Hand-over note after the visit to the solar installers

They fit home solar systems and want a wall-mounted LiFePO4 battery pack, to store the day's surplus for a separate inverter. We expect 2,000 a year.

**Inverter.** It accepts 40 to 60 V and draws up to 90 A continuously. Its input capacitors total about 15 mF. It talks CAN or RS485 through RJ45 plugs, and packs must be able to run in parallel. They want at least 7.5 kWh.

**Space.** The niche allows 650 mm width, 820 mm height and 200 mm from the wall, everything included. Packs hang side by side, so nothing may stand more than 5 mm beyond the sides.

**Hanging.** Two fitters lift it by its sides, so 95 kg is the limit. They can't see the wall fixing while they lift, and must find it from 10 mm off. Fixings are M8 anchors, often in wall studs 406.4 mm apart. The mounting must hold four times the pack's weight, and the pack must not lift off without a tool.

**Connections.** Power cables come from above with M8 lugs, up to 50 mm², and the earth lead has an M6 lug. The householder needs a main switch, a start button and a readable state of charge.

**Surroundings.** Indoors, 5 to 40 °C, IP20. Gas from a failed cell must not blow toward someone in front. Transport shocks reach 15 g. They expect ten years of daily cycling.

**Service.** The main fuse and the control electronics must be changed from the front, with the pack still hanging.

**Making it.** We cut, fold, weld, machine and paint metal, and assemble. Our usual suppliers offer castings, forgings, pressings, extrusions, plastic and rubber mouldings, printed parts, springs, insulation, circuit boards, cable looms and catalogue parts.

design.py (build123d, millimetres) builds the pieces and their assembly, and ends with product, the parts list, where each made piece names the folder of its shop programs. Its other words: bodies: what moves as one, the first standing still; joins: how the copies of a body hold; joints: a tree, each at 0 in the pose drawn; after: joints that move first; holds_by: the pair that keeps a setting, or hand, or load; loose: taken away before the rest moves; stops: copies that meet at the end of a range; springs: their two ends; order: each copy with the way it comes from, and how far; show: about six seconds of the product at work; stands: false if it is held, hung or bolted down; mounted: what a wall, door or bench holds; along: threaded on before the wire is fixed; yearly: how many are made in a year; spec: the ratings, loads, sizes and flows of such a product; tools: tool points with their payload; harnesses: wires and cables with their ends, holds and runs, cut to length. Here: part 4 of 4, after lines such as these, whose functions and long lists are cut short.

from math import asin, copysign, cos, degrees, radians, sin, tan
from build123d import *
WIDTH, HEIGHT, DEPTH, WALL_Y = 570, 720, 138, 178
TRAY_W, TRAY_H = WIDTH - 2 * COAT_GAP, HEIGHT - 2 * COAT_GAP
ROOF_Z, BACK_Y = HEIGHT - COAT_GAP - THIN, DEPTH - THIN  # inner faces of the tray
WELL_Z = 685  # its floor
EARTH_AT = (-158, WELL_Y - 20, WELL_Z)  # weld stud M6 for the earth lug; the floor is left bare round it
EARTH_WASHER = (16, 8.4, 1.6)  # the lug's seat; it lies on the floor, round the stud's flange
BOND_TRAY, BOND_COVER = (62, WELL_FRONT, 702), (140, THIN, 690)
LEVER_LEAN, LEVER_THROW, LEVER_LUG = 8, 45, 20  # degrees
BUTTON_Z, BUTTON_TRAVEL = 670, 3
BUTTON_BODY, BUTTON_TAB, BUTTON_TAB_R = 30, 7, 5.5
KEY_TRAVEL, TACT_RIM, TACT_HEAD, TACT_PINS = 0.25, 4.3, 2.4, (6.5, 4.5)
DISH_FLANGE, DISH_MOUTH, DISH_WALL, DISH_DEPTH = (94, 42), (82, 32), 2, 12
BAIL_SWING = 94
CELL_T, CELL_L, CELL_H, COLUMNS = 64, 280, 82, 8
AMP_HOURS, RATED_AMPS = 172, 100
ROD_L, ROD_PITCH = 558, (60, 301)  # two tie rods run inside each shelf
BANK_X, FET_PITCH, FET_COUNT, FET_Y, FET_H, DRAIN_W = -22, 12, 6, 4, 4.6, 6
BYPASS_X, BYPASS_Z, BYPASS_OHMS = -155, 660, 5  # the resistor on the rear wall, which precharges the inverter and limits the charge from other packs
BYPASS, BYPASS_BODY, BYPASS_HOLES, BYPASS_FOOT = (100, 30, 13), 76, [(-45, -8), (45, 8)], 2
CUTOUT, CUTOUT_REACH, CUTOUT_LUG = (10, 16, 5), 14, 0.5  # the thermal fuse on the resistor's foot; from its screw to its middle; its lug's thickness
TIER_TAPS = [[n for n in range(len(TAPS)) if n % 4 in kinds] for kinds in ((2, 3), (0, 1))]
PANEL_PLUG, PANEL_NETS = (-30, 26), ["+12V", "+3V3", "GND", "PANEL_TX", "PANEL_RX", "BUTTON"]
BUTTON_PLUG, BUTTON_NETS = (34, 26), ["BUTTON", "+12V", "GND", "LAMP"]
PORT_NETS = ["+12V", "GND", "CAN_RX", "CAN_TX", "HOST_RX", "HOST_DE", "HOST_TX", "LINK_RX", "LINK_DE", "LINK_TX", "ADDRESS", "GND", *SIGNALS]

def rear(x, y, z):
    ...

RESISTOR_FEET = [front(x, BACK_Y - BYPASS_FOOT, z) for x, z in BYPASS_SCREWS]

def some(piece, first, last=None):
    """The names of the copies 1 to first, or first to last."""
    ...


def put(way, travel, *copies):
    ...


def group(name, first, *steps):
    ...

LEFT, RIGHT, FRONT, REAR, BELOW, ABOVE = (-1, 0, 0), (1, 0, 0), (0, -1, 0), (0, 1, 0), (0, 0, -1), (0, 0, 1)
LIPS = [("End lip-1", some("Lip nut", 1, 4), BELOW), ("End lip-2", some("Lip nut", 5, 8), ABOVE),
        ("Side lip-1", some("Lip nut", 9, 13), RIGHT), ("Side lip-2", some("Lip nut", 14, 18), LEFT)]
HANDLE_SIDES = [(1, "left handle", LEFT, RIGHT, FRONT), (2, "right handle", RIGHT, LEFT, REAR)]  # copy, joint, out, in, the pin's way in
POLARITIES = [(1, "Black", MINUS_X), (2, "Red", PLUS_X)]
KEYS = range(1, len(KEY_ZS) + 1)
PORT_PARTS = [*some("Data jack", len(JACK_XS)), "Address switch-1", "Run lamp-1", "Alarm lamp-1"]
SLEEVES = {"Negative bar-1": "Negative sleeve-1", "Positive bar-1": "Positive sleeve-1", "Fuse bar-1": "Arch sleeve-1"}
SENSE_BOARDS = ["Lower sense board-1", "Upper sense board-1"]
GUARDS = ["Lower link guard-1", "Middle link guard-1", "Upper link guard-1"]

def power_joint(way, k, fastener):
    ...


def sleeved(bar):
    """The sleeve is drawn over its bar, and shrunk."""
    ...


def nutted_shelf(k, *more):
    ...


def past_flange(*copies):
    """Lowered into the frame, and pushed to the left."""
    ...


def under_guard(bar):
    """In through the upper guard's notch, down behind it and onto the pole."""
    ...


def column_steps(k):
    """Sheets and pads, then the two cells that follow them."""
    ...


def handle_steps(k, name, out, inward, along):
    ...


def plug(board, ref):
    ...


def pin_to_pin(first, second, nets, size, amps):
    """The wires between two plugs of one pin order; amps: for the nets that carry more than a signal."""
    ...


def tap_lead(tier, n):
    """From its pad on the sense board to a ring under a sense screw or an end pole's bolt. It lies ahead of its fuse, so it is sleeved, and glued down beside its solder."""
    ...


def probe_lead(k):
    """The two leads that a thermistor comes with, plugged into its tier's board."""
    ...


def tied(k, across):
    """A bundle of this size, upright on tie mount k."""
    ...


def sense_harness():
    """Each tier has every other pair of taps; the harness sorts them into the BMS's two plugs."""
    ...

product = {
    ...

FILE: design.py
    # Supply: 16 cells in series, 43.2 to 57.6 V, 100 A; both poles float.
    #   Plus: cell 16, positive bar, fuse 150 A, fuse bar, breaker 125 A, breaker bar, red terminal.
    #   Minus: cell 1, negative bar, input strip, shunt, source strip, discharge bank, drain strip, charge bank, output strip, return bar, black terminal.
    #   Bypass: source strip, a transistor, the bypass resistor, the thermal fuse on its foot, a slow 4 A fuse on the BMS, an opposed transistor, output strip.
    #     It draws 11.5 A at most, and is pulsed to 10 W on average.
    #   Sensing: 17 tap leads, each fused at 0.5 A on its sense board, and 4 thermistors reach the BMS through the sense harness.
    #     Two stacked monitors of eight cells read and balance them.
    #   Controls: tap 16, a 1 A fuse and BAT+ of the sense harness feed the BMS with 0.1 A; the negative bar is the return.
    #     It makes 12 V, 0.3 A (gates, ports, lamps, buzzer, the button's ring) and 3.3 V, 0.2 A (controller, display).
    #     The panel harness feeds the display board, whose button harness reaches contact and ring.
    #     The port harness feeds the port board, and switches its run lamp, alarm lamp and buzzer.
    #   Earth: the M6 stud in the well; the cover has a bond lead of its own.
    "harnesses": [
        *(tap_lead(tier, n) for tier, taps in enumerate(TIER_TAPS) for n in taps),
        *(probe_lead(k) for k in range(4)),
        sense_harness(),
        {"name": "Bypass lead", "after": "Plate screw-1",
         "ends": {"bms": plug("BMS board-1", "J8"),
                  "resistor": {"on": "Bypass resistor-1", "by": "lead", "at": [BYPASS_X - BYPASS_BODY / 2, BACK_Y - 10, BYPASS_Z + 6],
                               "out": LEFT, "row": ABOVE, "pitch": 5},
                  "cutout": {"on": "Thermal fuse-1", "by": "lead", "at": (RESISTOR_FEET[0] * Pos(-CUTOUT[0] / 2, CUTOUT_REACH, CUTOUT[2] / 2)).position,
                             "out": LEFT, "row": ABOVE, "pitch": 5},
                  "splice": {"by": "splice", "at": [-240, 92, 664], "along": FRONT}},
         "runs": [["resistor", 70, "splice"], ["cutout", 60, "splice"], {"via": ["splice", 85, [-266, 62, 660], "bms"], "cover": "sleeve"}],
         "wires": [[f"BYPASS_{net}", start, end, "AWG16 white silicone", 8]
                   for net, start, end in (("A", "bms.1", "cutout.1"), ("C", "cutout.2", "splice.1"), ("C", "splice.1", "resistor.1"), ("B", "bms.2", "resistor.2"))]},
        {"name": "Port harness", "after": "Plate screw-1",
         "ends": {"bms": plug("BMS board-1", "J4"), "ports": plug("Port board-1", "J5")},
         "runs": [{"via": ["bms", 90, [16, 62, 654], "ports"], "cover": "tape"}],
         "wires": pin_to_pin("bms", "ports", PORT_NETS, "AWG26", {"+12V": 0.1})},
        {"name": "Panel harness", "after": "Button nut-1",
         "ends": {"bms": plug("BMS board-1", "J3"), "panel": plug("Display board-1", "J1")}, "holds": {"tie": tied(2, 3.5)},
         "runs": [{"via": ["panel", 45, "tie", 130, [-64, 12, 706], [-78, 19, 685], [-52, 22, 674], "bms"], "cover": "braid"}],
         "wires": pin_to_pin("bms", "panel", PANEL_NETS, "AWG26", {"+3V3": 0.1, "GND": 0.1})},
        {"name": "Button harness", "after": "Button nut-1",
         "ends": {"panel": plug("Display board-1", "J2"),
                  "button": {"on": "Button body-1", "by": "solder", "at": [0, BUTTON_BODY + BUTTON_TAB, BUTTON_Z], "out": REAR,
                             "pins": {str(k): (rear(0, BUTTON_BODY + BUTTON_TAB, BUTTON_Z) * at).position for k, at in enumerate(PolarLocations(BUTTON_TAB_R, 4), 1)}}},
         "runs": [["panel", 80, [28, 42, 673], "button"]],
         "wires": pin_to_pin("panel", "button", BUTTON_NETS, "AWG26", {})},
        {"name": "Cover bond", "after": "Bond washer-2",
         "ends": {"tray": {"on": "Bond stud-1", "by": "ring M4", "at": Vector(BOND_TRAY) - (0, 1.8, 0), "out": RIGHT, "row": FRONT},
                  "cover": {"on": "Bond stud-2", "by": "ring M4", "at": Vector(BOND_COVER) + (0, 1.8, 0), "out": BELOW, "row": REAR}},
         "holds": {"tie": tied(1, 3.7)},
         "runs": [["tray", 150, [92, 38, 665], [118, 16, 626], "tie", 30, "cover"]],
         "wires": [["PE", "tray.1", "cover.1", "2.5 mm2 green-yellow flex"]]},
    ],
    "order": [
        # The welded tray
        {"put": ["Tray-1"]}, put(RIGHT, 30, "Handle plate-1"), put(LEFT, 30, "Handle plate-2"), put(FRONT, 130, *some("Pilot stud", 2)),
        *(step for name, nuts, way in LIPS for step in (group(f"nutted {name}", name, put(way, 5, *nuts)), put(FRONT, 30, f"@nutted {name}"))),
        group("well", "Terminal well-1", put(BELOW, 5, *some("Well nut", 8)), put(ABOVE, 60, *some("Port standoff", 6)),
              put(ABOVE, 40, "Earth stud-1"), put(FRONT, 10, "Bond stud-1")),
        {"put": ["@well"], "path": [[0, 0, -10], [0, -120, 0]]},
        # What is fitted in the empty tray
        *(step for handle in HANDLE_SIDES for step in handle_steps(*handle)),
        *(step for k, colour, _ in POLARITIES for step in (  # the body is moulded round the post, not pushed on
            group(f"{colour} terminal", f"Terminal post-{k}", put(ABOVE, 40, f"{colour} terminal body-1")), put(ABOVE, 50, f"@{colour} terminal"))),
        put(ABOVE, 45, *some("Terminal washer", 8)), put(ABOVE, 45, *some("Terminal screw", 8)),
        {"put": ["Bypass resistor-1"], "path": [[0, -2, 0], [0, 0, -40], [0, -130, 0]]},
        put(REAR, 20, *some("Resistor screw", 2)), put(FRONT, 130, "Thermal fuse-1"), put(FRONT, 130, *some("Resistor nut", 2)),
        group("ports", "Port board-1", put(ABOVE, 10, *PORT_PARTS)),
        {"put": ["@ports"], "path": [[0, 0, -25], [0, -120, 0]]},
        put(BELOW, 10, *some("Board screw", 11, 16)),
        put(FRONT, 100, "Return bar-1"), *power_joint(BELOW, 1, "Power bolt-1"),
        # The cell stack is built on its floor, on the bench
        *(group(f"rail {k}", f"Hold-down rail-{k}", put(REAR, 20, *some("Sense standoff", 5 * k - 4, 5 * k)), put(REAR, 10, *some("Rail pad", 2 * k - 1, 2 * k)))
          for k in (1, 2)),
        *(group(f"plate {k}", f"Compression plate-{k}", put(way, 40, f"Heel tape-{k}")) for k, way in ((1, RIGHT), (2, LEFT))),
        nutted_shelf(1), nutted_shelf(2), nutted_shelf(3, put(REAR, 3, *some("Front nut", 4))),
        group("stack", "Frame floor-1", *(put(FRONT, 40, f"@shelf {k}") for k in (1, 2, 3)),
              put(FRONT, 100, *some("Bed pad", 4)), put(FRONT, 100, *some("Back liner", 2)), put(FRONT, 100, *some("Shelf liner", 4)),
              put(LEFT, 50, "@plate 1"), past_flange(*some("End shim", 2)),
              *(step for k in range(COLUMNS + 1) for step in column_steps(k)),
              put(RIGHT, 30, *some("End shim", 3, 4)), put(RIGHT, 50, "@plate 2"),
              put(RIGHT, ROD_L, *some("Tie rod", 6)), put(LEFT, 20, *some("Rod nut", 6)), put(RIGHT, 20, *some("Rod nut", 7, 12)),
              put(FRONT, 30, "@rail 1"), put(FRONT, 30, "@rail 2"), put(FRONT, 30, *some("Hold-down screw", 8)),
              put(FRONT, 30, *some("Cell link", 15)), put(FRONT, 30, *some("Cell thermistor", 4)),
              put(FRONT, 30, *some("Pole washer", 30)), put(FRONT, 30, *some("Pole bolt", 30)),
              put(FRONT, 20, *SENSE_BOARDS), put(FRONT, 20, *some("Board screw", 10)),
              put(FRONT, 20, *some("Sense washer", 15)), put(FRONT, 20, *some("Sense screw", 15)),
              put(FRONT, 20, *some("Guard standoff", 8)), put(FRONT, 30, *GUARDS), put(FRONT, 30, *some("Guard screw", 8))),
        # With every link guarded and the two end poles still capped, it is hoisted by the plates' four ears, lowered over the pilot studs and nutted from the front;
        # the box is then stood up for the rear bolts
        put(FRONT, 140, "@stack"), put(FRONT, 130, *some("Pilot nut", 2)),
        put(REAR, 20, "Hanger-1", *some("Wall spacer", 2)), put(REAR, 50, *some("Rear bolt", 18)), put(REAR, 10, *some("Wall foot", 2)),
        # Both bars are clamped in the breaker on the bench, dead, in a jig that holds their far ends; the unit goes in and out whole, over the stack
        *(sleeved(bar) for bar in SLEEVES),
        *(group(f"cheek {k}", f"Breaker cheek-{k}", put(BELOW, 5, f"Cheek top nut-{k}"), put(ABOVE, 5, f"Cheek foot nut-{k}")) for k in (1, 2)),
        group("breaker unit", "DIN rail-1", put(FRONT, 60, "Breaker case-1", "Breaker lever-1", *some("Breaker clamp", 2)),
              put(FRONT, 30, "@cheek 1"), put(REAR, 30, "@cheek 2"), put(BELOW, 10, *some("Rail screw", 2)),
              put(LEFT, 20, "Breaker bar-1"), put(RIGHT, 20, "@sleeved Fuse bar-1"), put(ABOVE, 60, *some("Breaker screw", 2))),
        {"put": ["@breaker unit"], "path": [[0, 0, -12.5], [0, -130, 0]]},
        put(ABOVE, 10, *some("Case screw", 19, 20)), *power_joint(BELOW, 2, "Power bolt-2"),

        # Electronics; the fuse goes in last
        group("input", "Input strip-1", put(FRONT, 15, "Shunt-1", "BMS post-1"), put(REAR, 15, "Source strip-1")),
        group("output", "Output strip-1", put(FRONT, 15, "BMS post-2")),
        group("BMS", "BMS board-1", put(FRONT, 20, "@input"), put(FRONT, 20, "@output"), put(FRONT, 20, "Drain strip-1", *some("Transistor", 2 * FET_COUNT)),
              put(FRONT, 20, *some("Sink spacer", 4), "Thermal pad-1"),
              put(FRONT, 20, "Heat sink-1"), put(REAR, 15, *some("Sink screw", 4))),
        group("BMS unit", "BMS plate-1", put(REAR, 10, *some("BMS standoff", 6)), put(FRONT, 20, "@BMS"), put(FRONT, 35, *some("Board screw", 17, 22))),
        {"put": ["@BMS unit"], "path": [[45, 0, 0], [0, -60, 0]]},
        group("fuse holder", "Fuse plate-1", put(REAR, 12, *some("Insulator stud", 2), *some("Hood nut", 2)), put(FRONT, 12, *some("Insulator", 2))),
        {"put": ["@fuse holder"], "path": [[-30, 0, 0], [0, -60, 0]]},
        put(FRONT, 45, *some("Plate screw", 4)),
        under_guard("Negative bar-1"), put(FRONT, 40, "Pole washer-31", *some("Post washer", 2)),
        put(FRONT, 40, "Pole bolt-31", *some("Post bolt", 2)),
        under_guard("Positive bar-1"), put(FRONT, 40, "Pole washer-32"), put(FRONT, 40, "Pole bolt-32"),
        put(FRONT, 20, "Fuse-1"), *power_joint(FRONT, 3, "Power bolt-3"), *power_joint(FRONT, 4, "Power bolt-4"),
        put(FRONT, 50, "Fuse hood-1"), put(FRONT, 50, *some("Hood washer", 2)), put(FRONT, 55, *some("Hood screw", 2)),
        put(FRONT, 45, "Bond washer-1"), put(FRONT, 45, "Bond nut-1"),
        # The cover
        group("panel", "Display board-1", put(FRONT, 10, "Display-1"), *(put(FRONT, 20, f"Key switch-{k}", f"Key plunger-{k}") for k in KEYS),
              put(FRONT, 10, *some("Key cap", 4))),
        group("front", "Cover-1", put(REAR, 40, "Bond stud-2"), put(REAR, 40, *some("Cover liner", 2)),
              put(REAR, 40, "Display gasket-1", *some("Tie mount", 2), *some("Panel standoff", 4)),
              put(FRONT, 10, *some("Panel front screw", 4)), put(REAR, 45, "@panel"), put(REAR, 35, *some("Panel rear screw", 4)),
              put(FRONT, 45, "Button body-1", "Button light-1", "Button plunger-1"), put(REAR, 45, "Button nut-1"),
              put(REAR, 40, "Bond washer-2"), put(REAR, 40, "Bond nut-2")),
        put(FRONT, 50, "@front"),
        put(ABOVE, 20, *some("Case screw", 4)), put(BELOW, 10, *some("Case screw", 5, 8)),
        put(LEFT, 10, *some("Case screw", 9, 13)), put(RIGHT, 10, *some("Case screw", 14, 18)),
        *power_joint(ABOVE, 5, "Terminal nut-1"), *power_joint(ABOVE, 6, "Terminal nut-2"),
        put(ABOVE, 45, "Earth washer-1"), put(ABOVE, 45, "Earth nut-1"), put(ABOVE, 45, "Black terminal cap-1", "Red terminal cap-1"),
        # On site
        group("bracket", "Wall bracket-1", put(RIGHT, 5, "Bracket nut-1"), put(LEFT, 5, "Bracket nut-2")),
        {"put": ["@bracket"], "path": [[0, 0, -70], [0, 50, 0]]},  # the bracket is anchored first, and the box lowered onto it
        put(LEFT, 50, "Lock screw-1"), put(RIGHT, 50, "Lock screw-2"),
    ],
    "show": [
        {"move": {"left handle": BAIL_SWING, "right handle": BAIL_SWING}, "seconds": 0.8},
        {"move": {"left handle": 0, "right handle": 0}, "seconds": 0.5},
        {"move": {"breaker": LEVER_THROW}, "seconds": 0.5},
        {"move": {"black cap": 40, "red cap": 40}, "seconds": 0.8},
        {"move": {"black cap": 0, "red cap": 0}, "seconds": 0.7},
        {"move": {"breaker": 0}, "seconds": 0.5},
        {"move": {"power button": BUTTON_TRAVEL}, "seconds": 0.3},
        {"move": {"power button": 0}, "seconds": 0.3},
        {"light": True, "seconds": 0.6},
        *({"move": {f"key {k}": at}, "seconds": 0.15} for k in KEYS for at in (KEY_TRAVEL, 0)),
    ],
    "stands": False,
    "mounted": ["Wall bracket-1"],  # the two wall feet bear on the wall too, and the anchors are left out
    "spec": {
        "size": [TRAY_W + 2 * DISH_WALL, WALL_Y, 729],  # over handles, wall bracket and breaker lever
        "grams": 83000,
        "volts": 51.2, "amps": RATED_AMPS, "ka": 10, "watts_lost": 100, "cooling": "AN", "ip": "IP20",  # ka is the breaker's; the loss is an estimate
        "mates": [["Terminal post-1", "stud M8"], ["Terminal post-2", "stud M8"], ["DIN rail-1", "DIN rail"],
                  ["Earth stud-1", "stud M6", [*EARTH_AT[:2], WELL_Z + EARTH_WASHER[2]], ABOVE],
                  ["Breaker case-1", "DIN foot"], ["Fuse-1", "strip fuse 50.8"], ["Cover-1", "22 mm hole"], ["Button body-1", "22 mm device"],
                  ["Wall bracket-1", "holes 406.4"]],
        "swap": {"pull": ABOVE, "grip": "Handle bail-2", "release": "Lock screw-2", "live": False, "tools": True},  # both bails and both screws
        "loads": [{"joint": "left handle", "newtons": 400}, {"joint": "right handle", "newtons": 400}],  # half the weight each
    },
}
